Hand-over after the visit to the process plant

The customer wants a wheeled inspection robot with a camera arm, to walk the night rounds that two operators do now. It reads gauges, looks for hot spots and listens and sniffs for leaks. We expect to build 50 a year.

**Route.** Wet concrete, gratings and ramps of 15°, at 1.2 m/s on the level, with the arm stowed on the move. Every wheel must stay down over 15 mm floor joints, and nothing may catch on a 40 mm hose. It must turn round in a 900 mm aisle and move sideways up to a panel. The route stays outside the classified zones.

**Size.** Its bay takes 750 mm over wheels and body; bumpers and guards may overhang, to 850 mm in all. Width 550 mm when running straight, height with the arm stowed 950 mm. Mass 80 kg.

**Seeing and sensing.** A full-HD zoom camera and a 640 × 512 thermal camera must look at the same spot, all round and 60° up and down, from 1.3 m above the floor. Rain must not blind the zoom camera. Leave 0.5 kg on the head for a further sensor. Four gas heads, a microphone and a loudspeaker go along.

**Supply and surroundings.** 48 V, six hours a round, recharged without a plug. Outdoors up to 40 °C, IP65.

**People.** A stop button to IEC 60947-5-1 must take the torque off and hold the robot on a ramp. A dead robot must still roll when pushed. Whatever guards the sensors at the ends must bear a 100 N push by hand.

**Our means.** We are an ordinary machine builder: sheet metal, welding, machining, grinding, printing, bending and assembly in house, with regular suppliers for castings, forgings, extrusions, mouldings in plastic and rubber, gears, circuit boards and coatings.

---

**What the floor asks**

My parts add up to about 88 kg, over the 80 kg target, so I size everything for 88. That is 88 × 9.81 / 4 = 216 N a wheel. On a 15° ramp each wheel needs 88 × 9.81 × sin 15° × 0.13 / 4 = 7.3 N m with a 260 mm tyre. For a drop off a kerb I take 3 g on one wheel, downward and sideways at once: 648 N each way.

A wheelbase of 480 with 260 tyres gives 740 mm, just inside the bay. The track is 362.

The simplest drive is four fixed wheels that skid round. With 0.8 of grip, each tyre drags sideways with 173 N, 240 mm from the middle. Overcoming that takes 173 × 240 / 181 = 229 N of drive at each wheel, more than the tyre grips, so it turns only with its wheels spinning, and it still can't move sideways. So each wheel steers through ±90°. At 53° all four stand square to the robot's centre and it turns on the spot.

Four rigid legs would leave one wheel in the air on any uneven floor, so each leg is sprung. When one wheel climbs 15 mm, the body follows and each leg moves only a quarter of that, 3.8 mm. Two 79 mm wishbones give 18 mm up and 5 mm down. The spring is pressed from 64 to 50 mm at 22 N/mm, about 300 N, which the linkage turns into 150 N at the wheel. The rest of the 216 N is the wheel and its drive, below the spring.

**Corners**

The wheel drive sits in a drum inside the rim. A 0.7 N m motor through 25:1 at 85% gives 14.9 N m; I rate it at 14, nearly twice what the ramp asks. At 110 rpm the robot does 1.5 m/s. The brake holds 0.7 × 25 = 17.5 N m.

There is little length along the axle, so one crossed-roller bearing, 35 × 60 × 10, carries the hub. The kerb case gives 648 + 2 × 648 × 133 / 46.8 + 0.44 × 648 = 4.6 kN, against a static rating of about 9.1 kN that the supplier must confirm. The steering turns in a larger one, 50 × 80 × 13: 648 N × 0.328 m = 213 N m, of 669 allowed. The tyre's mid-plane lies on the steering axis, so driving doesn't pull at the steering.

Legs, wishbones and steering housings are milled from 6061-T6. At 200 of each a year, no tooling is needed and the bores come true. Hubs and shafts are 42CrMo4 with ground seats. The tyre has a mould, because its tread can't be cut sensibly.

**Lifting the head**

A telescopic mast would have about 365 mm to collapse into, between deck and pan drive, and must lift the camera some 420 mm. That means two sliding stages with wiped seals in rain and grit, and a cable that changes length. Two links of 395 mm need only rotary seals, and the cable runs through their axes. They lie side by side, 1 mm apart, so they fold past each other.

Shoulder, elbow, wrist and the four steering axes share one motor, brake and reducer: 0.5 N m × 160 × 0.7 = 56 N m, with the reducer rated 52 and 120 at peak. Steering needs far less, but one set serves seven axes. The links normally rise together with the head over the deck, and the elbow then sees about 22 N m. Stretched out level, the arm asks roughly 75 N m of the shoulder, and up to 5 more with the extra sensor. That is a short move under the peak; the brake then holds with 1.1 × 160 = 176 N m.

The links are extruded 6063-T6, 82 × 60 with 3 mm walls, sawn to length. Milled knuckles plug into their ends.

Both cameras sit on one hollow shaft, so they always look the same way. Pan and tilt are bought hollow servos of 5 N m. A slip ring passes power and Ethernet through the pan axis, and a small wiper clears the zoom window.

**Hull and skins**

Milled from solid, the hull would start as a 74 kg block (572 × 274 × 174 mm). A welded box would need its corner pads machined after it had warped. I have it sand cast in A356 and mill only the faces that mate. The battery stands on its floor. Its ends narrow to a round trough, so the steered legs can swing past.

Nose, tail, flanks and wings are printed in PA12, 3 mm thick: awkward shapes, few of each, and no load but knocks, the posts of the guards and a hand on the stop button. Perforated boxes of folded sheet shelter the gas heads, loudspeaker and microphone. At each end a hoop of 7 mm stainless rod stands out beyond the cover. It guards the lidar in front and, with the bumper, the stop button behind. If one side took the whole 100 N, 59 mm ahead of its post, it would see 5,900 / 33.7 = 175 MPa, under the yield of about 205.

**Current, and taking it away**

The battery holds 48 V × 20 Ah = 960 Wh, or 160 W over six hours. Computer, radio, lidar, lamps, cameras, safety relay and sensors take about 67 W of that, and open brakes up to 40 W more on the move. A receiver in the chin recharges it at 200 W.

The stop button and bumpers open two supplies on two channels: one feeds the motor bridges, the other the gate drivers and brake coils. Torque goes and the brakes close, whatever the controllers do. A hand pack on the service port opens only the corner brakes, for pushing. Downhill at full speed the motors return up to 223 N × 1.5 m/s = 335 W, and a 350 W chopper takes it.

One cable runs to each corner and down through the hollow steering axis to the wheel. One runs up the arm, with Ethernet beside it.

**Putting it together**

Each corner is built downward from its steering housing: cross arm, leg, damper and upper wishbone, then the closed wheel drive, the lower wishbone and the tyred wheel. Each finished corner meets the hull with four M8 screws and two dowels. Battery, tray and lid follow, then covers, then the arm from the shoulder outward with its harness. The head is tried on the bench. A hatch in the lid opens the fuses and plugs.

**Verdicts**

- Mass 80 kg: missed, about 88 kg. The wheel faces, some 0.8 kg each, are the first place to save. All four together are only 3.1 kg, and the rest would mean a thinner hull and legs: would you accept 88 kg?
- Length: met, 746 mm of 750 over wheels, body and stop button, 763 of 850 over guards and bumpers.
- Width: met, 490 mm of 550; 622 with the wheels turned across.
- Height with the arm stowed: met, 848 mm of 950.
- Aisle and sideways travel: met, turning circle about 770 mm of 900, and wheels that steer to 90°.
- Camera height: met, about 1,470 mm against 1,300.
- View: met in range, ±180° and ±90° against 60°. The same spot is still open: the two lines of sight run parallel, about 190 mm apart, so close up the zoomed picture lies to one side of the thermal one's middle. The thermal lens's field must be worked out, to show from what distance it holds the zoomed spot; nearer than that, the head must pan between the two pictures. The cameras meet the resolutions asked.
- Speed and ramp: met, 1.5 m/s against 1.2, and 14 N m against 7.3. Driving and holding there need a grip of tan 15° = 0.27, to be tested on wet concrete and gratings.
- Floor joints: met with one wheel raised, up to about 20 mm. Met on the level too where a strip lifts two diagonal wheels by 15 mm: the other two legs droop their 5 mm, and the body's weight presses the lifted ones in by the remaining 10. That shifts 22 × 0.5² × 10 = 55 N, so the low wheels still bear 216 − 55 = 161 N each. On a ramp, where weight moves to the downhill wheels, this is to be tested. Hose: met, but the suspension's feet hang 50 mm above the floor, only 10 over the hose.
- Extra sensor: met within the shoulder's peak torque, 75 + 5 = 80 N m of 120, not its rated torque of 52.
- Gas heads, sound and 48 V: met, with four heads, a microphone, a loudspeaker and a 48 V battery.
- Charging without a plug: the receiver needs 960 / 200 = 4.8 hours before losses, but a charger to suit it must still be chosen.
- Pushing: the hand pack must give 40 W to open the corner brakes, and isn't in the model yet. The force to push the robot against its gears is to be measured.
- Stop button: torque off and holding on the ramp are met, 17.5 N m a wheel against 7.3. That the switch conforms to IEC 60947-5-1 isn't shown; the order must require the supplier's declaration. On top of the tail, the folded arm would leave only 75 mm above the button, and a hand would have to reach in from behind, over the guard. So it sits in the tail's upright back, in a hollow 120 mm wide, 110 high and 16 deep with a 5 mm floor. Its head stands 5 mm proud of the back, yet a wall meets hoop and bumper 5.5 mm sooner. The hoop passes 153 mm above its middle, and its stem ends 34 mm short of the hull, which leaves room for the cable. It is only 290 mm above the floor, so one must stoop; the reach with a gloved hand is to be tested.
- 100 N on the guards: the rod bears it, at 175 MPa; its flattened feet, the posts and their printed sockets are to be tested.
- Zoom camera in rain and IP65: to be tested.
- Six hours: not shown. 160 − 67 − 40 = 53 W is left for driving, arm and losses, so the round's mean draw must be worked out before the test.
- 40 °C: to be tested. A servo board held at its full 12 A would overheat, so a thermistor beside the bridge cuts the current back. I prove that on the first board.

One hazard stays open, and one trade-off remains. The joints are sealed, but shorter than the flame paths of IEC 60079-1, so the robot must stay out of classified zones. A leak may reach it elsewhere, so one of the four gas heads reads flammable gas. At its alarm the robot stops, calls by radio and then opens the transistor switch in the battery, which only charging voltage closes again. In the bay the charger would do that at once, so the same call must also switch the charger off. The cells stay live in their case, so some risk remains: what further protection does the plant require? The alarm's level and the charger's switching off are to be worked out with the plant. And each arm or steering hub is ground to suit its own bearing, so a new bearing needs its hub reground or a ring of the same measured width.

The model that follows has no level for the gas alarm yet and leaves out the bay's charger and the hand pack. No robot goes on its rounds before the level is set and the alarm switches that charger off. The weight and the further protection against gas wait for your answers.

design.py (build123d, millimetres) builds the pieces and their assembly, and ends with product, the parts list, where each made piece names the folder of its shop programs. Its other words: bodies: what moves as one, the first standing still; joins: how the copies of a body hold; joints: a tree, each at 0 in the pose drawn; stops: copies that meet at the end of a range; loops: pins that close a linkage; couples: gears, screws, belts and cables; rolls: how it runs on the floor; springs: their two ends; cables: drawn only; order: each copy with the way it comes from, and how far; show: about six seconds of the product at work; along: threaded on before the wire is fixed; yearly: how many are made in a year; spec: the ratings, loads, sizes and flows of such a product; drives: what moves each axis; tools: tool points with their payload; tolerances: datums, sizes and fits that matter, by piece. Part 1 of 5:

FILE: design.py
"""Patrol robot for process plants: four sprung, steered and driven wheels, a folding two-link lift and a pan-tilt camera head.

The nose points to -y and the left flank is +x. Turned profiles are (radius, z, chamfer); outlines are (u, v, corner radius).
"""
import math
from functools import cache

from build123d import *

# The housings are sealed against water and dust; their joints are shorter than the flame paths of IEC 60079-1

# ---- Fasteners and fits
PITCH = {2.5: 0.45, 3: 0.5, 4: 0.7, 5: 0.8, 6: 1, 8: 1.25, 12: 1, 16: 1, 20: 1.5, 22: 1}
CLEAR = {2.5: 2.9, 3: 3.4, 4: 4.5, 5: 5.5, 6: 6.6, 8: 9}
HEAD = {2.5: 4.5, 3: 5.5, 4: 7, 5: 8.5, 6: 10, 8: 13}  # ISO 4762
SPOTFACE = {3: 6, 4: 8, 5: 9, 6: 11}
SUNK_HEAD, BUTTON_HEAD = 2.24, 1.9  # ISO 10642 and ISO 7380, in diameters
TAPPING_PILOT, TAPPING_CLEAR = 2.3, 3.3  # ST2.9 in nylon
SLIP, PRESS = 0.02, 0.015  # on the radius: off a pilot, and onto a pressed shaft
DOWEL_PLAY, DOWEL_SLOT, SLOT_SHORT = 0.05, 1, 0.5  # a piece that slips over two dowels: its hole and slot are so much wider, the slot so much longer and shallower than the hole
COVER_PLAY = 0.1  # on the radius, off the spigot of a sealed cover
SPIGOT_PLAY = 0.15  # a side, in an extruded tube
GASKET, GASKET_SEAT = 0.5, 0.4  # flat gaskets that screws clamp, free and squeezed
FOAM, FOAM_SEAT = 1.5, 1  # the same for closed-cell foam, where cross screws set the gap
SEAT = 0.005  # on the radius: k5 journals and N7 housings of ball bearings
CORD_GROOVE = (3.6, 2.4)  # width and depth, for a 3 mm sealing cord
WAVE_SPRING = 0.7  # fitted height of the wave spring behind a motor's sliding bearing; it is 1.6 high when free
CABLE_BEND = 3.05  # in diameters
SHELL = 3  # wall of the printed covers


def circle_of(radius, count, start=0):
    return [(radius * math.cos(math.radians(start + 360 * k / count)), radius * math.sin(math.radians(start + 360 * k / count))) for k in range(count)]


def corners_of(u, v, about=(0, 0)):
    return [(about[0] + a * u, about[1] + b * v) for a, b in ((1, 1), (-1, 1), (-1, -1), (1, -1))]


def both(points):
    """Points and their mirror images across u = 0; half an outline gives the whole."""
    return [*points, *((-p[0], *p[1:]) for p in points[::-1] if p[0])]


def across(points):
    """The same across v = 0."""
    return [*points, *((p[0], -p[1], *p[2:]) for p in points[::-1] if p[1])]


# ---- Chassis
WHEELBASE, TRACK, TYRE_R = 480, 362, 130
CORNERS = {"front left": (1, -1), "rear left": (1, 1), "front right": (-1, -1), "rear right": (-1, 1)}

# ---- Joint module of shoulder, elbow and wrist, whose motor and reducer the steering shares; z = 0 is its mounting face, +z its output
MODULE_R, CAN_R, MODULE_FACE, MODULE_WEB = 35, 27.5, 49, 4
MODULE_GAP, CAN_END, TUBE_END = 10, -24, -41  # the parting of two links, the brake's face and the end of the cable tube
CAN_SHOULDER = CAN_END + 5  # the rear 6803 lies between the shoulders of can and shaft, and the brake's body and hub
JOINT_RATIO, JOINT_RATED, JOINT_PEAK = 160, 52, 120
MODULE_BOLTS, MODULE_TIES = [at for k, at in enumerate(circle_of(31, 12)) if k % 6], circle_of(31, 2)
FLEX_BOLTS, OUTPUT_BOLTS, OUTPUT_PINS, OUTPUT_PILOT_R = circle_of(11, 6), circle_of(18, 6, 30), circle_of(18, 2), 13
FLEX_FACE, FLEX_PILOT_R, SPLINE_FACE = 30, 7.5, 17.5  # the flexspline's boss, its bore, and the front of the circular spline
BRAKE_BOLTS, LEAD_R, LEAD_ANGLES = circle_of(19, 3, 60), 22, (87, 120, 153)  # each motor lead rises straight to its pad on the servo board
LEAD_HOLES, BRAKE_LEADS = [circle_of(LEAD_R, 1, angle)[0] for angle in LEAD_ANGLES], [circle_of(20, 1, angle)[0] for angle in (235, 245)]
BUS_R = 25  # the sockets of a servo board open here, outward along its x axis
ENCODER_R, ENCODER_RING_R = 11.2, 15  # each chip reads a ring of 1.28 mm poles across 0.4 of air; the rings lie on opposite sides of the board
BRAKE_R = {"Joint": 26, "Wheel": 22}
BRAKE_T, BRAKE_POST, SERVO_BOARD_R, SERVO_BOARD_HOLE, BOARD_T = 9, 12, 27, 7, 1.6
MOTOR_CAN = [(13 - SEAT, CAN_END, 0.3), (CAN_R - SLIP, CAN_END, 0.8), (CAN_R - SLIP, 0), (MODULE_R - SLIP, 0, 0.4), (MODULE_R - SLIP, 6, 0.3), (25.02, 6, 0.4), (25.02, -16), (23.5, -16), (23.5, -18),
             (11.75, -18), (11.75, CAN_SHOULDER), (13 - SEAT, CAN_SHOULDER)]
MOTOR_PLATE = [(13 + SLIP / 2, 2, 0.3), (15, 2, 0.3), (15, 4.5), (25, 4.5, 0.3), (25, 6), (MODULE_R - SLIP, 6), (MODULE_R - SLIP, 8), (28 - SLIP, 8), (28 - SLIP, 9.4, 0.3), (11.75, 9.4), (11.75, 7 + WAVE_SPRING),
               (13 + SLIP / 2, 7 + WAVE_SPRING)]
ROTOR_SHAFT = [(6.5, -35, 0.3), (8 - SLIP, -35, 0.4), (8 - SLIP, -23.9), (8.5 + SEAT, -23.2), (8.5 + SEAT, CAN_SHOULDER), (10 - SLIP, CAN_SHOULDER, 0.3), (10 - SLIP, 2, 0.3), (8.5 + SEAT, 2), (8.5 + SEAT, 9.2),
               (8 - SLIP, 9.9), (8 - SLIP, 17, 0.4), (6.5, 17, 0.3)]
DRIVE_FLAT = 7.4  # from the axis, where brake rotor and wave generator sit
GEAR_HOUSING = [(26.2, 16.2), (28 - SLIP, 16.2, 0.3), (28 - SLIP, 17.5), (MODULE_R - SLIP, 17.5, 0.3), (MODULE_R - SLIP, 40.9, 0.3), (27.5, 40.9, 0.3), (27.5, 30), (26.2, 30)]
RETAINER = [(24.5, 40), (27.5 - SLIP, 40, 0.3), (27.5 - SLIP, 41), (MODULE_R - SLIP, 41, 0.3), (MODULE_R - SLIP, 47), (26, 47, 0.4), (26, 43), (24.5, 43)]
FLEX_PILOT = [(6 + SLIP, FLEX_FACE - 3, 0.4), (FLEX_PILOT_R - SLIP / 2, FLEX_FACE - 3, 0.4)]  # it centres the flexspline
OUTPUT_END = FLEX_FACE + 0.02  # the hub's end is ground so far short of its measured inner ring: the flexspline's boss clamps the ring and stays flat
OUTPUT_HUB = [*FLEX_PILOT, (FLEX_PILOT_R - SLIP / 2, OUTPUT_END), (15 + SEAT, OUTPUT_END, 0.5), (15 + SEAT, 40), (21, 40), (21, 41), (22.5, 41, 0.5), (22.5, MODULE_FACE, 0.5), (OUTPUT_PILOT_R - SLIP, MODULE_FACE),
              (OUTPUT_PILOT_R - SLIP, 52, 0.5), (6 + SLIP, 52, 1)]
CABLE_TUBE = [(4.75, TUBE_END, 0.5), (6, TUBE_END, 0.3), (6, 46, 0.3), (4.75, 46, 0.5)]

# ---- Steering output, measured like the joint module
# The leg hangs in an RB5013, whose static moment is 20.9 kN x 64 / 2 = 669 N m: 7 times what the wheel's peak drive makes, or 3.4 kN at the axle.
STEER_FACE, STEER_BORE_R, STEER_SEAT_R, STEER_BEARING, NECK_SPLIT, STEER_LAND_R = 55, 25, 40, (32.5, 45.5), 46.5, 30
STEER_BOLTS, STEER_PINS, NECK_BOLTS = circle_of(20, 6, 30), circle_of(20, 2), circle_of(44, 16)
STEER_WAY, STEER_THREAD, BEARING_CLAMP_T = 53, 12.5, STEER_BEARING[0] - FLEX_FACE
STEER_END = STEER_BEARING[0] + 0.1  # the hub's end is ground so far short of its measured inner ring, and the bearing clamp is sprung by as much
STEERING_HUB = [*FLEX_PILOT, (FLEX_PILOT_R - SLIP / 2, STEER_END), (STEER_BORE_R + SEAT, STEER_END, 0.5), (STEER_BORE_R + SEAT, STEER_BEARING[1]), (STEER_LAND_R, STEER_BEARING[1]),
                (STEER_LAND_R, STEER_FACE, 1), (OUTPUT_PILOT_R - SLIP, STEER_FACE), (OUTPUT_PILOT_R - SLIP, STEER_FACE + 3, 0.5), (6 + SLIP, STEER_FACE + 3, 1)]

# ---- Steering housing and leg; x runs outward from the steering axis, z from the floor
STEER_RANGE, STEER_STOP = 90, 93
STOP_R, STOP_PIN = 37, 6
NECK_R, NECK_Z, HOUSING_Z, HOUSING_TOP, HOUSING_FLAT = 48, 316, 326, 376, 64
RING_R, RING_TOP, CAP_R, CAP_TOP, CAP_ROOM = 62, 398, 53, 423, 50
CROSS_TOP, CROSS_Z, CROSS_R = 312, 293, 43
STEER_MOUNT = CROSS_TOP + STEER_FACE
NECK_END = STEER_MOUNT - NECK_Z
NECK_RING = [(32.5, STEER_BEARING[1]), (STEER_SEAT_R - SLIP, STEER_BEARING[1], 0.3), (STEER_SEAT_R - SLIP, NECK_SPLIT + 0.1), (NECK_R, NECK_SPLIT + 0.1), (NECK_R, NECK_END),
             (STOP_R + 2.5, NECK_END), (STOP_R + 2.5, STEER_FACE - 0.5), (STOP_R - 2.5, STEER_FACE - 0.5), (STOP_R - 2.5, NECK_END), (STEER_LAND_R + 4, NECK_END - 0.5),
             (STEER_LAND_R + 4, NECK_END - 4), (32.5, NECK_END - 4)]
CROSS_BOSS, CROSS_NOTCH = (30, 5), 24  # under the middle of the cross arm, and in its outer lip
PAD_X, FOOT_HALF, FOOT_Z = 88, 32, 351  # the foot meets the hull's pad here
FOOT_X = PAD_X - TRACK / 2
FOOT_BOLTS, FOOT_PINS, FOOT_WAY = corners_of(18, 15, (0, FOOT_Z)), both([(25, FOOT_Z)]), 12
CAP_BOLTS = circle_of(57.5, 3)
LEG_HALF, LEG_IN, LEG_FACE, TONGUE_X = 27.5, 21.1, -61, -86
LEG_SIDE = [(-117, 70, 12), (-81, 70, 7), (-81, 200, 20), (LEG_FACE, 240), (LEG_FACE, CROSS_TOP - 1), (-90, CROSS_TOP - 1), (-117, 229)]
LEG_FLOORS = [(-112, 98, 234), (-103, 200, 258), (-94, 200, 281), (TONGUE_X, 200, 330)]  # x, and z from and to
LEG_RECESS = [(-114.5, 60), (-114.5, 95, 11.5), (-70, 95), (-70, 60)]  # the lower wishbone lies flush in it
TONGUE_BOLTS = both([(14, 304)])
TONGUE_RELIEF = 0.3  # the cross arm seats in the leg on its tongue's end alone, and its shoulders stand clear
PIVOT_D, BUSH_D, BUSH_L, BUSH_FLANGE, BUSH_PLAY = 8, 10, 7, 1, 0.1
WISHBONE, WISHBONE_DROOP, PIVOT_X, LUG_R = 79, 16, -103, 69
WISHBONE_RUN, WISHBONE_FALL = WISHBONE * math.cos(math.radians(WISHBONE_DROOP)), WISHBONE * math.sin(math.radians(WISHBONE_DROOP))
LEG_PIVOTS = [(PIVOT_X, TYRE_R + way * LUG_R + WISHBONE_FALL) for way in (-1, 1)]
DRUM_PIVOTS = [(PIVOT_X + WISHBONE_RUN, TYRE_R + way * LUG_R) for way in (-1, 1)]
LOWER_HALF, LOWER_LUG, UPPER_LUG, SHORT_PIVOT, PIVOT_SINK = 28, 15.4, 8.5, 40, 4.5
BUMP, DROOP = 13, 4  # degrees of the wishbones, 23 mm at the wheel
LOWER_BAR = [(0, -6.5), (WISHBONE, -6.5), (WISHBONE, 6.5), (62, 6.5), (52, 2.5), (32, 2.5), (22, 6.5), (0, 6.5)]  # the dip clears the drum's lid at full droop
LEAD_IN = 0.5
DAMPER_TOP, DAMPER_ARM, DAMPER_SEAT, DAMPER_EYE = (-75, CROSS_Z), 41, 17, 6


def damper_foot(lift=0):
    slope = math.radians(WISHBONE_DROOP - lift)
    return PIVOT_X + DAMPER_ARM * math.cos(slope), LEG_PIVOTS[1][1] - DAMPER_ARM * math.sin(slope)


DAMPER_L, DAMPER_SHORT, DAMPER_LONG = (math.dist(DAMPER_TOP, damper_foot(lift)) for lift in (0, BUMP, -DROOP))
SPRING_D, SPRING_WIRE, SPRING_COILS, SPRING_FREE, SPRING_L = 26, 3.5, 6, 64, DAMPER_L - 2 * DAMPER_SEAT

# ---- Wheel drive; z runs outward along the axle from the drum's lid
DRUM_X, DRUM_R, DRUM_END, WHEEL_RATIO = -61, 55, 50, 25
LUG_Z, SHIELD_FACE, RIM_WEB, RIM_FACE, WHEEL_FACE = DRUM_PIVOTS[0][0] - DRUM_X, 21, 72, 78, 94
DRUM_LID_BOLTS, RING_BOLTS, CARRIER_BOLTS, WHEEL_BOLTS = circle_of(50.5, 6, 30), circle_of(40.5, 6, 30), circle_of(8, 3), circle_of(22.5, 4, 45)
DRUM_PLUG, SHIELD_HOLE, SHIELD_R, NOSE_SEAL_R, CARRIER_FLATS = (36, 0), circle_of(37, 1, -120)[0], 45.8, 50, 22
DRUM = [(11.75, 40), (11.75, 39), (13 - SEAT, 39), (13 - SEAT, 34, 0.3), (43, 34), (43, 33), (45.02, 33), (45.02, 14), (SHIELD_R, 14), (SHIELD_R, 11.5), (46, 11), (46, 3, 0.5), (DRUM_R, 3),
        (DRUM_R, DRUM_END), (45, DRUM_END, 0.5), (45, 40)]
DRUM_LID = [(0, 0), (DRUM_R, 0, 1), (DRUM_R, 3), (46 - COVER_PLAY, 3), (46 - COVER_PLAY, 10.9, 0.5), (43, 10.9), (43, 3), (0, 3)]
DRUM_LID_GROOVE = (44.5, 5.2, 7.9)  # root radius and z, for an O-ring 89 x 2
REAR_BEARING = SHIELD_FACE + 1 + WAVE_SPRING
SHIELD_RELIEF = SHIELD_FACE - BRAKE_POST + 3.5  # room for the 1210 capacitors under the servo board
END_SHIELD = [(23, SHIELD_RELIEF, 0.5), (26.5, SHIELD_RELIEF), (28, 11), (SHIELD_R + 3 * PRESS, 11, 0.3), (SHIELD_R + 3 * PRESS, 14, 0.3), (28, 14), (26, 16), (26, REAR_BEARING + 5, 0.5),
              (13 + SLIP / 2, REAR_BEARING + 5, 0.3), (13 + SLIP / 2, SHIELD_FACE + 1), (11.75, SHIELD_FACE + 1), (11.75, SHIELD_FACE), (23, SHIELD_FACE)]
CUP_BORE_R, CUP_PRESS = 10, 0.03  # on the radius: so tight that the aluminium cup still drives its steel shaft at 100 C
ROTOR_CUP = [(27, 17, 0.3), (29.5 - SLIP, 17, 0.4), (29.5 - SLIP, 32), (31, 32), (31, 33.2), (CUP_BORE_R, 33.2, 0.3), (CUP_BORE_R, 28.2, 0.3), (27, 28.2)]
WHEEL_SHAFT = [(3, 10, 0.3), (8 - SLIP, 10, 0.4), (8 - SLIP, 21.1), (8.5 + SEAT, 21.8), (8.5 + SEAT, REAR_BEARING + 5), (CUP_BORE_R + CUP_PRESS, REAR_BEARING + 5, 0.4),
               (CUP_BORE_R + CUP_PRESS, 34, 0.3), (8.5 + SEAT, 34), (8.5 + SEAT, 40.5, 0.4), (3, 40.5, 0.3)]
WHEEL_BORE_R, WHEEL_SEAT_R, WHEEL_BEARING = 17.5, 30, (53, 63)  # the wheel runs in a crossed-roller bearing RB3510
WHEEL_SHOULDER_R, WHEEL_LIP_R = 19, 27  # how far the faces that clamp its inner and its outer ring reach; the shoulder stays inside the wheel's screws
WHEEL_RETAINER_R, WHEEL_RETAINER_T, WHEEL_RETAINER_BOLTS = 37, 2.5, circle_of(33, 12, 15)
RECESS_R, RECESS_FLOOR = WHEEL_RETAINER_R + 0.2, WHEEL_BEARING[0] + 0.2  # the outer ring stands proud of this floor, so the retainer clamps it
CARRIER_FACE, RING_BOLT_SEAT = 50.5, 64
DRUM_NOSE = [(RECESS_R, 47, 0.3), (44.95, 47, 0.4), (44.95, 50.1), (DRUM_R, 50.1), (DRUM_R, 54, 1), (45.5, 54), (45.5, RING_BOLT_SEAT, 0.5), (35.5, RING_BOLT_SEAT), (35.5, 70.5, 0.5), (31.5, 70.5, 0.5), (31.5, 65.5),
             (WHEEL_LIP_R, 65.5), (WHEEL_LIP_R, WHEEL_BEARING[1]), (WHEEL_SEAT_R, WHEEL_BEARING[1]), (WHEEL_SEAT_R, RECESS_FLOOR, 0.5), (RECESS_R, RECESS_FLOOR)]
WHEEL_RETAINER = [(WHEEL_LIP_R, WHEEL_BEARING[0] - WHEEL_RETAINER_T), (WHEEL_RETAINER_R, WHEEL_BEARING[0] - WHEEL_RETAINER_T), (WHEEL_RETAINER_R, WHEEL_BEARING[0], 0.3), (WHEEL_LIP_R, WHEEL_BEARING[0])]
HUB_END = 50.9  # short of the carrier, whose screws clamp the spacer and the inner ring against the hub's shoulder
WHEEL_HUB = [(0, HUB_END), (WHEEL_BORE_R + SEAT, HUB_END, 0.5), (WHEEL_BORE_R + SEAT, WHEEL_BEARING[1]), (WHEEL_SHOULDER_R, WHEEL_BEARING[1]), (WHEEL_SHOULDER_R, 66), (27.5, 66, 0.4), (27.5, RIM_WEB, 0.5),
             (15 - SLIP, RIM_WEB), (15 - SLIP, 76, 0.5), (0, 76)]
RIM_SEAT, RIM_LIP, TYRE_HALF = 105, 107, 35
RIM = [(100, 28, 1.5), (RIM_LIP, 28, 0.5), (RIM_LIP, 31), (RIM_SEAT - SLIP, 31), (RIM_SEAT - SLIP, RIM_FACE, 0.5), (15, RIM_FACE, 0.5), (15, RIM_WEB, 0.5), (100, RIM_WEB)]
WHEEL_DISC = [(0, RIM_FACE), (RIM_SEAT - 1, RIM_FACE, 0.5), (RIM_SEAT - 1, WHEEL_FACE - 2.5), (RIM_LIP - 0.6, WHEEL_FACE - 2.5), (RIM_LIP - 0.6, WHEEL_FACE, 1), (100, WHEEL_FACE), (97, WHEEL_FACE - 3), (0, WHEEL_FACE - 3)]
FACE_BOLTS, FACE_STUDS, FACE_FLOOR, FACE_TURN = circle_of(62, 4), circle_of(68, 4, 45), 81, 3
FACE_FRAME = both([(23, 32), (47, 56), (47, 110)])
FACE_POCKET = both([(19, 42, 4), (37, 60, 4), (37, 83, 4), (14, 90, 4)])
FACE_RIB = corners_of(1.5, 10, (0, 46))
TREAD_PITCHES, TREAD_DEPTH, TREAD_RIB, TREAD_SLOPE, TREAD_DRAFT = 32, 2.5, 8, 17, 20
TREAD_GROOVE = [(-2, 13), (0, 13), (3, 20), (0, 27), (2.5, 39), (-2.5, 39), (-3, 27), (0.5, 20)]  # its floor: round the tyre, and out from its middle

# ---- Hull
HULL_TOP, DECK, BELLY, FLANGE_Z, DRAFT, CAST_WALL, CAST_STOCK = 390, 400, 216, 378, 1, 7, 2.5
BAY_X, BAY_Y, FLOOR_Z = 120, 132, 224
TROUGH_R, TROUGH_Z, HULL_END, RIB_R, RIB_YS = 75, 298, 282, 81, (155, 195)
LID_X, LID_Y, LID_END = 137, 147, 286
LID_BOLTS = [p for u, v in ((129, 40), (129, 125), (83, 185), (83, 272)) for p in corners_of(u, v)]
SEAL_LINE = both(across([(76.5, 278, 10), (76.5, 132, 10), (119, 132, 14)]))
POD_Y, POD_Z, POD_X, POD_R, POD_HOLE = 64.5, 282, 193, 58, 48
POD_BOLTS, POD_FEET, POD_LENGTH, POD_BASE = corners_of(35, 54), corners_of(48, 40), POD_X - BAY_X, 5
BEZEL = [(64, 17), (45, 60), (0, 64), (-45, 60), (-64, 17), (-64, -17), (-45, -60), (0, -64), (45, -60), (64, -17)]
POD = [(45, -POD_LENGTH - 5, 0.5), (POD_HOLE - COVER_PLAY, -POD_LENGTH - 5, 0.5), (POD_HOLE - COVER_PLAY, -POD_LENGTH), (70, -POD_LENGTH), (70, -10), (75.5, -10), (75.5, 0), (50, 0, 0.5), (50, -POD_LENGTH + 5), (45, -POD_LENGTH + 5)]
POD_WAIST = (POD_R, POD_BASE - POD_LENGTH, -10)  # radius and z, between its two flanges
POD_SEAL_R, COVER_T, COVER_FLOOR, BUTTON_AT, SCOOP_FLOOR = 53.5, 28, 14, (0, -38), 7
UNIT_BOLTS, POD_UNIT = both([(30, 6)]), (70, 40, 20)
POD_UNITS = {"rear left": "Safety barrier", "front right": "Converter"}
POD_FITTINGS = {"front left": "Power button", "rear right": "Service port"}  # in the covers' scoops
SKID, SKID_SEAT = (340, 36, 10), 4.5  # a bar under each pair of pods
BATTERY, BATTERY_BOLTS, TRAY_Z, TRAY_T, TRAY_BOLTS = (190, 216, 94), corners_of(70, POD_Y), 322, 2, corners_of(85, 98)
TRAY = both([(100, 112, 8), (100, -112, 8), (56, -112, 3), (56, -215, 5)])
TRAY_UNITS = {"Router": ((0, -42), (100, 66, 28)), "Safety relay": ((62, 50), (44, 70, 40)), "Inertial unit": ((-60, 50), (40, 40, 18))}
COMPUTER, COMPUTER_AT, COMPUTER_BOLTS = (108, 90, 40), (0, 150), corners_of(47, 38)  # its cooling face is bolted under the lid
POWER_BOARD, POWER_AT, POWER_BOLTS, STANDOFF = (110, 130), (0, -148), [*corners_of(50, 60), (0, -9)], 8
HATCH, HATCH_AT, HATCH_RIM = (124, 206, 3), (0, -173), 12  # over the power board's plugs and fuses
HATCH_BOLTS = both(across([(56, 0), (56, 60), (28, 97)]))
SOCKET_STEM, SOCKET_L, HULL_VENT = 10, 22, (0, 33)  # the bulkhead sockets at the hull's ends and under the pedestal, and the breather beside the last
BATTERY_LEAD = (-20, 50)
SOCKETS = {"battery": (-34, 56), "contactor": (8, 56), "service": (-42, 25), "coil": (-18, 26), "brakes": (2, 26), "button": (20, 26), "converter": (-42, 3), "computer": (-21, 2),
           "right lights": (-5, 2), "router": (10, 2), "lamps": (25, 2), "left lights": (40, 2),
           "front left": (32, -50), "rear left": (38, -26), "front right": (-32, -50), "rear right": (-38, -26), "arm": (0, -50)}  # on the power board
HEEL_Z = 331  # nose and tail bear on the hull down to here
END_BOLTS, END_GLAND, SIDE_GLAND, GLAND_WAYS = both([(61, 367)]), (0, 345), (0, 361), corners_of(2.7, 2.7)
FLANK_BOLTS = both([(61, 385), (166, 385)])

# ---- Covers and fittings
NOSE_Y, NOSE_BACK, NOSE_X, NOSE_Z, NOSE_BROW, NOSE_RAKE = 368, 287, 124, 319, 379, 12
NOSE_PLAN = both([(NOSE_X, -NOSE_BACK), (NOSE_X, -350), (75, -NOSE_Y)])
LAMP_X, LAMP_Z, LAMP_D, LAMP_BOLTS = 97, 349, 31, both([(20, 0)])
LIDAR_Y, LIDAR_R, LIDAR_BOLTS = -324, 23.5, both([(37, 0)])
BAR_L, BAR_D, BAR_Z, TAIL_BAR_Z, BAR_BOLTS = 104, 13, 349, 200, both([(38, 0)])
WING_PLAN, WING_Z, WING_BOLTS = [(NOSE_X, -348), (160, -333), (194, -314), (194, -305), (153, -305), (135, -NOSE_BACK), (NOSE_X, -NOSE_BACK)], (323, 386), [(-336, 335), (-300, 370)]
WING_CREASE, WING_LEAN = 358, 1.5  # its outer faces lean in from a ridge at this height
CHIN_FRONT, CHIN_RAKE, CHIN_BACK, CHIN_BOLTS = both([(70, NOSE_Z - 0.3), (66, 236), (33, 213)]), 14, -319, both([(50, 330)])
COIL_BOLTS = both([(44, 0)])
TAIL_Y, TAIL_TOP = 371, 425
STOP_Z, STOP_SINK, STOP_WALL, STOP_HOLLOW = 290, 16, 5, (120, 110, 20)  # the stop button sits in a hollow of the tail's back, wide enough for a gloved palm
TAIL_FRONT = both([(50, TAIL_TOP), (72, 395), (72, 210), (45, 180)])
FLANK_HALF, FLANK_TOP, FLANK_SLOPE, FLANK_FOOT, FLANK_X = 174, (146, 399), 48.5, 347.5, 211
LIGHT_STRIP = [(148, 0), (28, 0), (17, 14), (60, 14), (67, 7), (148, 7)]  # along the flank, and down its slope
STRIP_DOWN = 46
ANTENNA_X, ANTENNA_YS, ANTENNA_Z, ANTENNA_BOSS = 159, (90, 113, 136), 375, 5
BOX_X, BOX_Y, BOX_TOP, BOX_FOOT = (78, 137), 145, 459, 14
BOX_T, BOX_GAP, BOX_RELIEF = 2, 0.2, 1  # its sheet, the gap between two walls at a corner, and the relief beside a bend
BOX_BOLTS = [(BOX_X[0] - 9, y) for y in (-110, 110)]
BOX_PITCH, BOX_HOLE = 26.4, 4
BOX_HOLES = [(k * BOX_PITCH, 429.5) for k in range(-5, 6)] + [(k * BOX_PITCH, 429.5 + way * (15 if abs(k) > 1 else 12.5)) for k in (-4, -3, -1, 1, 3, 4) for way in (-1, 1)]
SENSOR_X, GAS_YS, SOUND_YS = 102, (-90, -30, 30, 90), (-60, 60)
SOUND_H = 11  # so low that the right box lifts clear of loudspeaker and microphone under the shoulder's cap
SENSORS = [(SENSOR_X, y) for y in GAS_YS] + [(-SENSOR_X, y) for y in SOUND_YS]
RAIL_D, RAIL_BEND, RAIL_X, RAIL_Z, RAIL_FLAT, RAIL_BOLT = 7, 12, 70, 430, 20, 160
RAIL = both([(RAIL_X, -150, DECK + RAIL_D / 2), (RAIL_X, -188, DECK + RAIL_D / 2), (RAIL_X, -205, RAIL_Z), (RAIL_X, -348, RAIL_Z), (57, -378, 447)])
POST_FOOT, POST_TOP = (108, -319, 372), (RAIL_X, -319, RAIL_Z)

# ---- Arm
ARM_X, SHOULDER, LINK, STOWED, LINK_GAP = -44, (-61, 513), 395, 7, 1
ELBOW = (SHOULDER[0] + LINK * math.cos(math.radians(STOWED)), SHOULDER[1] + LINK * math.sin(math.radians(STOWED)))
WRIST = (SHOULDER[0], 2 * ELBOW[1] - SHOULDER[1])
LINK_R, LINK_W, LINK_ROUND, LINK_WALL = 41, 60, 23, 3
KNUCKLE, SPIGOT, CAP_SPLIT = 42, 22, 28
DRIVE_SEAT = MODULE_GAP - LINK_GAP / 2
OUTPUT_SEAT = MODULE_FACE - MODULE_GAP - LINK_GAP / 2
LINK_SEAL_R, LINK_SEAL_DEPTH = 39.2, 1.6  # for an O-ring 72 x 3 between two links
KNUCKLE_TOP, END_CAP_SEAT = OUTPUT_SEAT + 5, 47
END_CAP_STEPS = [(KNUCKLE_TOP, LINK_R - LINK_WALL), (52, 31.2), (55, 26.7), (57, 22)]  # its room: depth and radius
END_CAP_BOLTS, SPIGOT_BOLTS = across([(29, 27), (-23, 23)]), corners_of(4, 12, (53, 0))
ZERO_DOTS, BASE_DOT, DOT_D = [(0, 13), *both([(2.5, 5)])], (-38, 0), 2  # the marks by which a joint is zeroed
BASE_X, BASE_COVER_T = 39, 4
BASE_SIDE = [(-41, -39), (-41, 25), (-16, 47), (149, 27), (161, 15), (161, -40), (149, -53), (-27, -53)]  # y and z from the shoulder
BASE_PANEL = [(-20, 28, 4), (141, 8, 4), (141, -33, 4), (-20, -33, 4)]
BASE_ROOM = [(-36, -41, 12), (-36, 22, 8.5), (-14, 41.5, 8.5), (12, 38, 8.5), (20, 31), (36, 29), (44, 34.5, 8.5), (128, 24.5, 8.5), (150, 8, 8.5), (150, -41, 8.5)]
BASE_BAY = [(42, -38, 8.5), (42, 28, 8.5), (128, 20, 8.5), (148, 6, 8.5), (148, -38, 8.5)]
BASE_BOLTS = [(28, 36), (146, 22), (155.5, -1), (155.5, -26), (146, -47.5), (28, -47.5)]
BASE_PLUG = (-11, -23)
CHOPPER, CHOPPER_AT, CHOPPER_BOLTS = (96, 44, 25), (95, -14), both([(36, 0)])
PEDESTAL_TOP, PEDESTAL_FLANGE, ARM_WAY = SHOULDER[1] + BASE_SIDE[-1][1], 8, 25
PEDESTAL_BOLTS, PEDESTAL_PINS = [(u, v) for u in (-53, 53) for v in (-52, 0, 52)], [(53, 26), (-53, -26)]
BASE_FEET = corners_of(17, 37)
PEDESTAL_SEALS = [both(across([corner])) for corner in ((34, 55, 14), (26, 47, 10))]  # under it and on it

# ---- Head; its pieces are measured from the middle of the tilt axis
HEAD_X, TILT = -18, (-43, 790)
PAN_Y = WRIST[0] - TILT[0]
BLOCK_Z, BLOCK_SPLIT, BLOCK_TOP, BLOCK_HALF, BLOCK_FLOOR = 663, 686, 704, 42.5, 666
BLOCK_END = ARM_X - LINK_GAP / 2 - LINK_W - HEAD_X
BLOCK_BOLTS, BLOCK_SEAT = across([(28, 28), (-18, 36)]), 668
HEAD_FUSE_AT, HEAD_FUSE_L = (-56, 3, 686), 18  # in the lead to both servos and the slip ring
SERVO_R, SERVO_L, SERVO_OUT, SERVO_BORE = 26, 27, 7, 8
SERVO_BOLTS, SERVO_OUT_BOLTS = circle_of(22, 4, 45), circle_of(12, 4, 45)
PAN_SERVO_Z = BLOCK_TOP - 4
PAN_NECK = [(18 + SLIP, 705, 0.3), (25, 705, 0.5), (25, 715, 0.5), (9 - SLIP, 715), (9 - SLIP, 720, 0.5), (6.3, 720, 0.3), (6.3, PAN_SERVO_Z + SERVO_OUT), (18 + SLIP, PAN_SERVO_Z + SERVO_OUT)]
HEAD_FLOOR = -69
HEAD_SIDE = both([(59, -75), (71, -63), (71, 53), (61, 57)])
HEAD_CHEEK = [(-57, -45), (-39, -63), (39, -63), (59, -43), (59, 26), (49, 36), (-35, 36), (-57, 5)]
HEAD_ROOM = both([(50, HEAD_FLOOR, 6.5), (50, -54), (67.5, -54, 6.5), (67.5, 51, 6.5), (49.5, 51, 6.5), (49.5, 38), (38.5, 38), (38.5, 53, 6.5)])
HEAD_WELL = both([(38, -58, 6.5), (60, -40, 6.5), (60, 34, 6.5)])
HEAD_HALF, HEAD_CHAMFER, CHEEK_X, HEAD_WALL_X = 37, 7.5, 45, 34
TILT_SEAL_X = CHEEK_X - 3  # a shaft seal 15 x 21 x 3 lies in each cheek
TILT_SERVO_X, HEAD_PINS = HEAD_WALL_X + 2, both([(64, -60)])  # the servo's case is piloted in the housing, and two dowels centre the cover's bearing on it
HEAD_SPLIT = HEAD_CHAMFER + 1.5 - HEAD_HALF
HEAD_BOLTS, FILL_LAMP_Z, ENCODER_AT, ENCODER_BOLTS = both([(56, -60), (44, 43)]), 43, (42, -20), across([(0, 14)])
ENCODER, SHAFT_FLAT, SHAFT_FLAT_X, SHAFT_FLAT_W, SHAFT_END = (26, 40, 11), 6.8, 48.75, 6, 66
SHAFT_GROOVES = [(6.35, way * 61 - 1.05, way * 61 + 1.05) for way in (-1, 1)]  # root radius and z, for an O-ring 12.5 x 1.5 in each collar's sleeve
TILT_FLANGE = TILT_SERVO_X - SERVO_L - SERVO_OUT
TILT_SHAFT = [(5.25, -SHAFT_END, 0.8), (7.5 + SEAT, -SHAFT_END, 0.5), (7.5 + SEAT, TILT_FLANGE - 5), (16, TILT_FLANGE - 5, 0.4), (16, TILT_FLANGE, 0.4), (SERVO_BORE - SLIP / 2, TILT_FLANGE),
              (SERVO_BORE - SLIP / 2, TILT_FLANGE + 5), (7.5 + SEAT, TILT_FLANGE + 6), (7.5 + SEAT, SHAFT_END, 0.5), (5.25, SHAFT_END, 0.8)]
CAMERA_X, CAMERA_DROP, CAMERA_W, CAMERA_H, CAMERA_ROUND, CAMERA_Y = 91, 10, 76, 80, 10, (-57, 63)
COLLAR_R, COLLAR_T, SLEEVE_R = 20, 7.5, 10.5
COLLAR_X = CAMERA_X - CAMERA_W / 2 - COLLAR_T
COLLAR = [(7.5 + SLIP, 0, 0.5), (COLLAR_R, 0, 0.5), (COLLAR_R, COLLAR_T, 0.5), (SLEEVE_R - SLIP, COLLAR_T), (SLEEVE_R - SLIP, SHAFT_END - COLLAR_X, 0.5), (7.5 + SLIP, SHAFT_END - COLLAR_X, 0.3)]
CLAMP_T, CLAMP_GAP, CLAMP_BOLTS = 5, 0.4, both([(11.5, SHAFT_FLAT_X - COLLAR_X)])  # a bar that lies in the shaft's flat and stands clear of the collar
COLLAR_BOLTS, CAMERA_BOLT_YS, MODULE_SCREWS = circle_of(15, 6)[2:5], (-52, 58), corners_of(14, 14)
CAMERA_RECESS = [(-28, 45), (-28, 36), (-11, 19), (70, 19), (70, 45)]
CAMERA_VENT, CAMERA_RIDGE = (8, -2), 0.8
BEZEL_T, ZOOM_AT, ZOOM_D, THERMAL_D = 10, (6, 2), 44, 35
WIPER_AT, WIPER_L, WIPER_PARK, WIPER_SWEEP, WIPER_MOTOR_L = (-23, -29), 42, -3, 80, 32  # the blade's pivot passes over the middle of the window
WIPER_LIFT, WIPER_T, WIPER_PIN, YOKE_W = 5, 3, 2, 3
WIPER_HUB = 6.5  # so low that it swings clear of the pan block's lid when the cameras look down
BLADE_L, BLADE_H, BLADE_PRESS = 46, 2, 0.6  # the blade is drawn so far into the glass: the arm, a spring of 1.2 N/mm, bends by that less the pin's play, and presses with 0.5 N
SHEET_T, HOOD_FLAT, HOOD_BEND, HOOD_SKIRTS, HOOD_Y, HOOD_BOLTS = 1.5, 33, 60, (9, 16), (-78, 67), [(0, -35), (0, 40)]
HOOD_TRIM = [(-80, 9), (18, 9), (25, 16), (25, 20), (-80, 20)]  # along the hood, and down its outer skirt


# ======== Features. Each works on the part being built; z is measured along the normal of `plane`.
XY, YZ, XZ = Plane.XY, Plane.YZ, Plane.XZ  # the normal of XZ is -y
CUT, KEEP = Mode.SUBTRACT, Mode.INTERSECT
MIDDLE = [(0, 0)]


def shape(points):
    """A polygon; a third number rounds that corner."""
    with BuildSketch(mode=Mode.PRIVATE) as sketch:
        Polygon(*(p[:2] for p in points), align=None)
        for radius in {p[2] for p in points if len(p) > 2}:
            fillet([v for v in sketch.vertices() if any(p[2:] == (radius,) and math.dist(p[:2], (v.X, v.Y)) < 1e-6 for p in points)], radius)
    return sketch.sketch


def oblong(width, height, radius=0, at=MIDDLE):
    with BuildSketch(mode=Mode.PRIVATE) as sketch:
        with Locations(*at):
            if radius * 2 >= min(width, height):
                SlotOverall(max(width, height), min(width, height), rotation=90 * (height > width))
            elif radius:
                RectangleRounded(width, height, radius)
            else:
                Rectangle(width, height)
    return sketch.sketch


def discs(diameter, at=MIDDLE):
    with BuildSketch(mode=Mode.PRIVATE) as sketch:
        with Locations(*at):
            Circle(diameter / 2)
    return sketch.sketch


def hexagon(across_flats):
    return shape(circle_of(across_flats / math.sqrt(3), 6))


def grown(sketch, by, kind=Kind.ARC):
    with BuildSketch(mode=Mode.PRIVATE) as result:
        add(sketch)
        offset(amount=by, kind=kind)
    return result.sketch


def inset(points, by):
    return grown(shape(points), -by, Kind.INTERSECTION)


def joined(first, *others, less=(), within=None, blend=0, inside=True):
    """Sketches united, less others; blend rounds the sharp corners that a cutter has to stand in: those of a pocket, or with inside=False those round a boss."""
    with BuildSketch(mode=Mode.PRIVATE) as sketch:
        for one in (first, *others):
            add(one)
        for one in less:
            add(one, mode=CUT)
        if within:
            add(within, mode=KEEP)
        if blend:
            sharp = []
            for corner in sketch.vertices():
                rays = [e.tangent_at(0) if (e @ 0 - corner.center()).length < 1e-4 else -e.tangent_at(1) for e in sketch.edges() if min((e @ t - corner.center()).length for t in (0, 1)) < 1e-4]
                if len(rays) == 2 and (rays[0] + rays[1]).length > 0.05 and any(f.is_inside(corner.center() + (rays[0] + rays[1]).normalized() * 0.1) for f in sketch.faces()) == inside:
                    sharp.append(corner)
            fillet(sharp, blend)
    return sketch.sketch


def slab(sketch, z0, z1, plane=XY, mode=Mode.ADD, taper=0):
    sketch = shape(sketch) if isinstance(sketch, list) else sketch
    return extrude(plane.offset(z0).location * sketch, amount=abs(z1 - z0), dir=plane.z_dir * math.copysign(1, z1 - z0), taper=taper, mode=mode)


def holes(diameter, z0, z1, at=MIDDLE, plane=XY):
    slab(discs(diameter, at), z0, z1, plane, CUT)


def chamfered(profile):
    """A turned profile with its chamfers worked out."""
    points = []
    for before, point, after in zip(profile[-1:] + profile, profile, profile[1:] + profile[:1]):
        if len(point) < 3:
            points.append(point)
            continue
        for other in (before, after):
            share = point[2] / math.dist(point[:2], other[:2])
            points.append(tuple(a + (b - a) * share for a, b in zip(point[:2], other)))
    return points


def turned(profile, at=MIDDLE, plane=XY, mode=Mode.ADD):
    solid = revolve(XZ.location * (shape(chamfered(profile)) if isinstance(profile, list) else profile), Axis.Z, mode=Mode.PRIVATE)
    add([plane.location * Pos(*p) * solid for p in at], mode=mode)


def ring(inner, outer, z0, z1, edge=0):
    return [(r, z, edge) if edge and r else (r, z) for r, z in ((inner, z0), (outer, z0), (outer, z1), (inner, z1))]


def drilled(diameter, z, depth, at=MIDDLE, plane=XY):
    """A blind hole from z, with the drill's point; the sign of depth is its direction."""
    turned([(0, z), (diameter / 2, z), (diameter / 2, z + depth), (0, z + depth + math.copysign(diameter / 2 * math.tan(math.radians(20)), depth))], at, plane, CUT)


def tapped(size, z, depth, at=MIDDLE, plane=XY):
    """A blind thread, drilled two pitches deeper."""
    drilled(size - PITCH[size], z, depth + math.copysign(2 * PITCH[size], depth), at, plane)
    holes(size, z, z + depth, at, plane)


def countersunk(size, z0, z1, at, plane=XY):
    head, hole = SUNK_HEAD * size / 2, CLEAR[size] / 2
    turned([(0, z0), (head, z0), (hole, z0 + math.copysign(head - hole, z1 - z0)), (hole, z1), (0, z1)], at, plane, CUT)


def counterbored(size, z0, seat, z1, at, plane=XY):
    holes(SPOTFACE[size], z0, seat, at, plane)
    holes(CLEAR[size], seat, z1, at, plane)


def bored(radius, z0, z1, at=MIDDLE, plane=XY, lead=0.5):
    """A fitting bore with a lead-in at z0."""
    turned([(0, z0), (radius + lead, z0), (radius, z0 + math.copysign(lead, z1 - z0)), (radius, z1), (0, z1)], at, plane, CUT)


def dowel_seats(size, z, depth, pins, plane=XY):
    """For two dowels that are pressed into the other piece: a slip hole locates on the first, and a slot that points at it clocks on the second"""
    width, (du, dv) = size + DOWEL_PLAY, (b - a for a, b in zip(*pins))
    drilled(width, z, depth, pins[:1], plane)
    slot = Pos(*pins[1]) * Rot(0, 0, math.degrees(math.atan2(dv, du))) * oblong(width + DOWEL_SLOT, width, width / 2)
    slab(slot, z, z + depth - math.copysign(SLOT_SHORT, depth), plane, CUT)


def bush_bore(half, at):
    """Along y, with a lead-in at both ends."""
    for way in (-1, 1):
        bored(BUSH_D / 2, way * half, -way * half, at, XZ, LEAD_IN)


def rim_at(part, z, plane=XY):
    """The outer edges of the flat faces at that level."""
    return [e for f in part.faces().filter_by(plane) if abs(plane.to_local_coords(f.center()).Z - z) < 1e-4 for e in f.outer_wire().edges()]


def lathe_piece(profile):
    with BuildPart() as part:
        turned(profile)
    return part.part


# ======== Standard parts
def make_screw(kind, size, length):
    r = size / 2
    top, socket = {"Cap": (size, 0.8), "Button": (0.55 * size, 0.62), "Flush": (0, 0.62), "Tapping": (2.4, 0.7)}[kind]
    head = {"Cap": lambda: [(r, 0), (HEAD[size] / 2, 0), (HEAD[size] / 2, top, size / 10)],
            "Button": lambda: [(r, 0), (BUTTON_HEAD * r, 0), (BUTTON_HEAD * r, 0.15 * top), (1.6 * r, 0.6 * top), (0.8 * r, top)],
            "Flush": lambda: [(r, r - SUNK_HEAD * r), (SUNK_HEAD * r, 0)],
            "Tapping": lambda: [(r, 0), (2.75, 0), (2.75, 1.4), (1.8, top)]}[kind]()
    with BuildPart() as screw:
        turned([(0, -length), (r, -length, size / 10), *head, (0, top)])
        slab(hexagon(socket * size), top, top - 0.4 * size, mode=CUT)
    return screw.part


def make_shoulder_screw(length):  # ISO 7379, 8 x length, M6
    with BuildPart() as screw:
        turned([(0, -length - 11), (3, -length - 11, 0.5), (3, -length), (PIVOT_D / 2 - SLIP, -length, 0.3), (PIVOT_D / 2 - SLIP, 0), (6.5, 0), (6.5, 5.5, 0.6), (0, 5.5)])
        slab(hexagon(4), 5.5, 2.5, mode=CUT)
    return screw.part


def make_nut(size, across_flats, height, collar=0):
    with BuildPart() as nut:
        slab(hexagon(across_flats), 0, height)
        if collar:
            turned([(0, height), (across_flats / 2 - 0.3, height), (across_flats / 2 - 1, height + collar), (0, height + collar)])
        holes(size, 0, height + collar)
    return nut.part


def make_bearing_ring(bore, outside, width, outer):
    split = (bore + 0.32 * (outside - bore)) / 2
    return lathe_piece(ring(split + 0.2, outside / 2, 0, width, 0.3) if outer else ring(bore / 2, split, 0, width, 0.3))


def make_o_ring(bore, cord):
    with BuildPart() as seal:
        Torus((bore + cord) / 2, cord / 2)
    return seal.part


def make_lip_seal(bore, outside, width):
    """Free: 0.2 over its seat, and the lip 0.4 under its shaft."""
    return lathe_piece([(bore / 2 + 1.5, 0), (outside / 2 + 0.1, 0), (outside / 2 + 0.1, width), (bore / 2 - 0.2, width), (bore / 2 - 0.2, width - 1)])


def make_dowel(diameter, length):  # m6
    return lathe_piece(ring(0, diameter / 2 + SEAT, 0, length, 0.5))

def make_gland():  # M20 x 1.5, with a four-hole insert
    with BuildPart() as gland:
        turned([(0, -8), (10, -8, 0.5), (10, 4), (11, 4), (11, 18, 2.5), (0, 18)])
        slab(hexagon(24), 0, 4)
        holes(4.4, -8, 18, GLAND_WAYS)
    return gland.part


def make_hull_socket():  # M20 x 1.5 bulkhead socket with its cable plug
    with BuildPart() as socket_:
        turned([(0, -SOCKET_STEM), (10, -SOCKET_STEM, 0.5), (10, 4), (12, 4), (12, 16, 1), (9, 16), (9, SOCKET_L, 1), (0, SOCKET_L)])
        slab(hexagon(24), 0, 4)
    return socket_.part


def make_unit(size, bolts, through=False):
    """A bought electronic unit on its base, with M3 holes."""
    with BuildPart() as unit:
        slab(oblong(size[0], size[1], 3), 0, size[2])
        chamfer(rim_at(unit, size[2]), 1.5)
        holes(CLEAR[3] if through else 3, 0, size[2] if through else 8, bolts)
    return unit.part


# ======== Joint module
def make_motor_can():
    with BuildPart() as can:
        turned(MOTOR_CAN)
        holes(CLEAR[3], 0, 6, MODULE_BOLTS)
        holes(3, 0, 6, MODULE_TIES)
        holes(2.5, CAN_END, -18, [(u, -v) for u, v in BRAKE_BOLTS])
        holes(2.2, CAN_END, -18, [(u, -v) for u, v in LEAD_HOLES])
    return can.part


def make_motor_plate():
    with BuildPart() as plate:
        turned(MOTOR_PLATE)
        holes(CLEAR[3], 6, 8, MODULE_BOLTS + MODULE_TIES)
    return plate.part


def motor_shaft(profile, flats):
    with BuildPart() as shaft:
        turned(profile)
        for z0, z1 in flats:
            slab(oblong(4, 12, 0, [(DRIVE_FLAT - SLIP + 2, 0)]), z0, z1, mode=CUT)
    return shaft.part


def make_rotor_shaft():
    return motor_shaft(ROTOR_SHAFT, [(-35, CAN_END), (10.5, 17)])


def make_driven_ring(radius, z0, z1, flat, collar=0):
    """A bought ring for a motor shaft's end; its flat runs between the two levels of `flat`, and a collar of that radius reaches down to z = 0."""
    with BuildPart() as hub:
        turned(ring(8, radius, z0, z1, 0.3))
        if collar:
            turned(ring(8, collar, 0, z1 / 2))
        slab(oblong(1, 6.4, 0, [(DRIVE_FLAT + 0.5, 0)]), *flat)
    return hub.part


def make_gear_housing():
    with BuildPart() as housing:
        turned(GEAR_HOUSING)
        holes(CLEAR[3], 17.5, 41, MODULE_BOLTS + MODULE_TIES)
    return housing.part


def make_bearing_retainer():
    with BuildPart() as retainer:
        turned(RETAINER)
        holes(3, 41, 47, MODULE_BOLTS)
        countersunk(3, 47, 41, MODULE_TIES)
    return retainer.part


def make_output_hub():
    with BuildPart() as hub:
        turned(OUTPUT_HUB)
        tapped(5, OUTPUT_END, 9.5, FLEX_BOLTS)
        holes(4, 40, MODULE_FACE, OUTPUT_BOLTS)
        drilled(5, MODULE_FACE, -6.5, OUTPUT_PINS)
    return hub.part


def make_cable_tube():
    return lathe_piece(CABLE_TUBE)


def make_circular_spline():
    with BuildPart() as spline:
        turned([(28, 8), (MODULE_R - SLIP, 8), (MODULE_R - SLIP, 17.5), (28, 17.5), (28, 16), (25.7, 16), (25.7, 9.5), (28, 9.5)])
        holes(CLEAR[3], 8, 17.5, MODULE_BOLTS + MODULE_TIES)
    return spline.part


def make_flexspline():
    with BuildPart() as cup:
        turned([(24.7, 10), (25.5, 10), (25.5, 27.5), (18, 27.5), (18, FLEX_FACE), (FLEX_PILOT_R, FLEX_FACE, 0.3), (FLEX_PILOT_R, 26), (18, 26), (18, 26.7), (24.7, 26.7)])
        holes(CLEAR[5], 26, 30, FLEX_BOLTS)
    return cup.part


def make_brake(kind):
    with BuildPart() as brake:
        turned(ring(12, BRAKE_R[kind], 0, BRAKE_T))
        slab(discs(5, BRAKE_BOLTS), BRAKE_T, BRAKE_POST)
        holes(CLEAR[2.5], 0, BRAKE_POST, BRAKE_BOLTS)
        if BRAKE_R[kind] > LEAD_R:
            holes(2.5, 0, BRAKE_T, LEAD_HOLES)
    return brake.part


def make_servo_board():
    with BuildPart() as board:
        turned(ring(SERVO_BOARD_HOLE, SERVO_BOARD_R, 0, BOARD_T))
        holes(2.7, 0, BOARD_T, BRAKE_BOLTS)
        holes(1.6, 0, BOARD_T, LEAD_HOLES)
    return board.part


def module_seat(z, way, plane=XY):
    """The pilot, web and bolt holes that take a joint module; its flange lies at z and its motor points `way`."""
    bored(CAN_R + 0.1, z, z + way * MODULE_WEB, plane=plane)
    holes(CLEAR[3], z, z + way * MODULE_WEB, MODULE_BOLTS, plane)


# ======== Corner
def make_steering_hub():
    with BuildPart() as hub:
        turned(STEERING_HUB)
        tapped(5, STEER_END, 7, FLEX_BOLTS)
        tapped(5, STEER_FACE, -STEER_THREAD, STEER_BOLTS)
        drilled(5, STEER_FACE, -6.5, STEER_PINS)
    return hub.part


def make_bearing_clamp():
    """A spring plate between flexspline and steering hub; its rim holds the bearing's inner ring."""
    with BuildPart() as clamp:
        turned(ring(FLEX_PILOT_R + 0.2, STEER_LAND_R - 1, 0, BEARING_CLAMP_T))
        for u, v in FLEX_BOLTS:
            slab(Rot(0, 0, math.degrees(math.atan2(v, u))) * oblong(math.hypot(u, v) + CLEAR[5], CLEAR[5], CLEAR[5] / 2, [(math.hypot(u, v) / 2, 0)]), 0, BEARING_CLAMP_T, mode=CUT)
    return clamp.part


def make_neck_ring():
    """Clamps the bearing's outer ring and holds the seal. The stop pin meets the ends of its rib just past the steering range"""
    half = 180 - STEER_STOP - math.degrees(math.asin(STOP_PIN / 2 / STOP_R))
    with BuildPart() as neck:
        turned(NECK_RING)
        slab(across([(0, 0), circle_of(60, 1, half)[0], (-60, 60)]), NECK_END, STEER_FACE, mode=CUT)
        countersunk(3, NECK_END, NECK_SPLIT, NECK_BOLTS)
    return neck.part


def make_steering_housing():
    neck, spline, bearing = (STEER_MOUNT - z for z in (NECK_SPLIT, SPLINE_FACE, STEER_BEARING[0]))
    with BuildPart() as housing:
        facets = shape(circle_of(HOUSING_FLAT / math.cos(math.radians(22.5)), 8, 22.5))
        slab(joined(facets, shape(across([(0, FOOT_HALF), (FOOT_X, FOOT_HALF)])), blend=8.5, inside=False), HOUSING_Z, HOUSING_TOP)
        turned(ring(0, NECK_R, neck, HOUSING_Z))
        bored(STEER_SEAT_R, neck, bearing)
        holes(68, bearing, bearing + 3)
        holes(STEER_WAY, bearing, spline)
        bored(MODULE_R, STEER_MOUNT, spline, lead=0.8)
        holes(2 * CAP_ROOM, STEER_MOUNT, HOUSING_TOP)
        tapped(3, spline, -8.5, MODULE_BOLTS)
        tapped(3, neck, 8.5, NECK_BOLTS)
        slab(oblong(30, 20, 6.5, [(-58, 0)]), FOOT_Z - 9, HOUSING_TOP, mode=CUT)  # cable well
        tapped(3, HOUSING_TOP, -10, CAP_BOLTS)
        tapped(8, FOOT_X, 16, FOOT_BOLTS, YZ)
        dowel_seats(6, FOOT_X, 10, FOOT_PINS, YZ)
        holes(FOOT_WAY, FOOT_X, -70, [(0, FOOT_Z)], YZ)
        turned(ring(8.7, 11.3, FOOT_X, FOOT_X + 1.6), [(0, FOOT_Z)], YZ, CUT)  # for an O-ring 18 x 2
    return housing.part


def keyhole(radius, half, end, blend, inside):
    return joined(discs(2 * radius), oblong(-end, 2 * half, 0 if inside else 2, [(end / 2, 0)]), blend=blend, inside=inside)


def cap_plan():
    return keyhole(RING_R, FOOT_HALF - 2, FOOT_X + 3, 8.5, False)


def gasket(outline, room, bolts):
    with BuildPart() as sheet:
        slab(joined(outline, less=[room, discs(CLEAR[3], bolts)]), 0, GASKET)
    return sheet.part


def make_steering_cap():
    seat = HOUSING_TOP + GASKET_SEAT
    with BuildPart() as cap:
        slab(cap_plan(), seat, RING_TOP)
        slab(keyhole(CAP_R, 18, -71, 8.5, False), RING_TOP, CAP_TOP)
        chamfer(rim_at(cap, CAP_TOP), 1)
        turned([(0, HOUSING_TOP - 3), (CAP_ROOM - COVER_PLAY, HOUSING_TOP - 3, 0.5), (CAP_ROOM - COVER_PLAY, seat), (0, seat)])
        slab(keyhole(CAP_ROOM - 2.5, 14, -68, 6.5, True), HOUSING_TOP - 3, CAP_TOP - 3, mode=CUT)
        counterbored(3, RING_TOP, RING_TOP - 1, HOUSING_TOP, CAP_BOLTS)
    return cap.part


def make_cap_gasket():
    return gasket(cap_plan(), keyhole(CAP_ROOM + 0.5, 14, -73, 6.5, True), CAP_BOLTS)


def make_cross_arm():
    tongue, under, shoulder = LEG_IN - 0.05, CROSS_Z - CROSS_BOSS[1], LEG_FACE + TONGUE_RELIEF
    with BuildPart() as arm:
        bar = shape(across([(shoulder, LEG_HALF), (45, LEG_HALF + 2), (57, 20)]))
        slab(joined(discs(2 * CROSS_R), bar, blend=8.5, inside=False), CROSS_Z, CROSS_TOP)
        slab(across([(46, 20), (57, 20)]), CROSS_Z - 6, CROSS_Z)
        slab(oblong(30, CROSS_NOTCH, 0, [(57, 0)]), CROSS_Z - 6, CROSS_Z - 3, mode=CUT)
        slab(discs(CROSS_BOSS[0]), under, CROSS_Z)
        slab(across([(TONGUE_X, tongue - 1), (TONGUE_X + 2, tongue), (shoulder, tongue)]), CROSS_Z - 10, CROSS_TOP)
        slab(oblong(40, 2 * DAMPER_EYE + 0.4, 3.2, [(TONGUE_X + 10, 0)]), CROSS_Z - 10, CROSS_Z + 10, mode=CUT)
        slab(oblong(50, 8, 4, [(-21, 0)]), under, CROSS_Z + 9, mode=CUT)  # cable groove
        bored(OUTPUT_PILOT_R, CROSS_TOP, CROSS_TOP - 4)
        holes(16, under, CROSS_TOP)
        counterbored(5, CROSS_Z, CROSS_Z + 5.5, CROSS_TOP, STEER_BOLTS)
        drilled(5 + DOWEL_PLAY, CROSS_TOP, -5, STEER_PINS)  # the pilot centres; these slip over the hub's dowels
        holes(STOP_PIN, CROSS_Z, CROSS_TOP, [(STOP_R, 0)])
        bored(PIVOT_D / 2, -tongue, tongue, [DAMPER_TOP], XZ, LEAD_IN)
        tapped(6, TONGUE_X, 14, TONGUE_BOLTS, YZ)
    return arm.part


def make_leg():
    with BuildPart() as leg:
        slab(LEG_SIDE, -LEG_HALF, LEG_HALF, XZ)
        for floor, low, high in LEG_FLOORS:
            slab(oblong(2 * LEG_IN, high - low, 6.5, [(0, (low + high) / 2)]), floor, LEG_FACE, YZ, CUT)
        for way in (-1, 1):
            slab(LEG_RECESS, way * LOWER_LUG, way * LEG_HALF, XZ, CUT)
        bush_bore(LOWER_LUG, LEG_PIVOTS[:1])
        bored(PIVOT_D / 2, -LEG_HALF, LEG_HALF, [LEG_PIVOTS[1], DAMPER_TOP], XZ, LEAD_IN)
        counterbored(6, -100, TONGUE_X - 4, TONGUE_X, TONGUE_BOLTS, YZ)
    return leg.part


def make_lower_wishbone():
    """x runs from the leg's pivot to the drum's, y along the pivots."""
    gap, top = LOWER_LUG + BUSH_FLANGE + BUSH_PLAY, 11 * math.cos(math.radians(22.5))
    with BuildPart() as bone:
        ends = [shape(shifted(circle_of(11, 8, 22.5), (x, 0))) for x in (0, WISHBONE)]
        slab(joined(shape(LOWER_BAR), *ends, blend=3.5, inside=False), -LOWER_HALF, LOWER_HALF, XZ)
        for x in (0, WISHBONE):
            slab(oblong(54, 2 * gap, 5.5, [(x, 0)]), -15, 15, mode=CUT)
            slab(oblong(54, 2 * gap, 5.5, [(x, 0)]), top - 1, top, mode=CUT, taper=-45)  # leads the fork over the bushes
        slab(oblong(WISHBONE, 2 * gap, 0, [(WISHBONE / 2, 0)]), -1, 15, mode=CUT)
        pivots, seat = [(0, 0), (WISHBONE, 0)], PIVOT_SINK - LOWER_HALF
        holes(14, -LOWER_HALF, seat, pivots, XZ)
        bored(PIVOT_D / 2, seat, seat + SHORT_PIVOT, pivots, XZ, LEAD_IN)
        holes(6, 0, LOWER_HALF, pivots, XZ)
    return bone.part
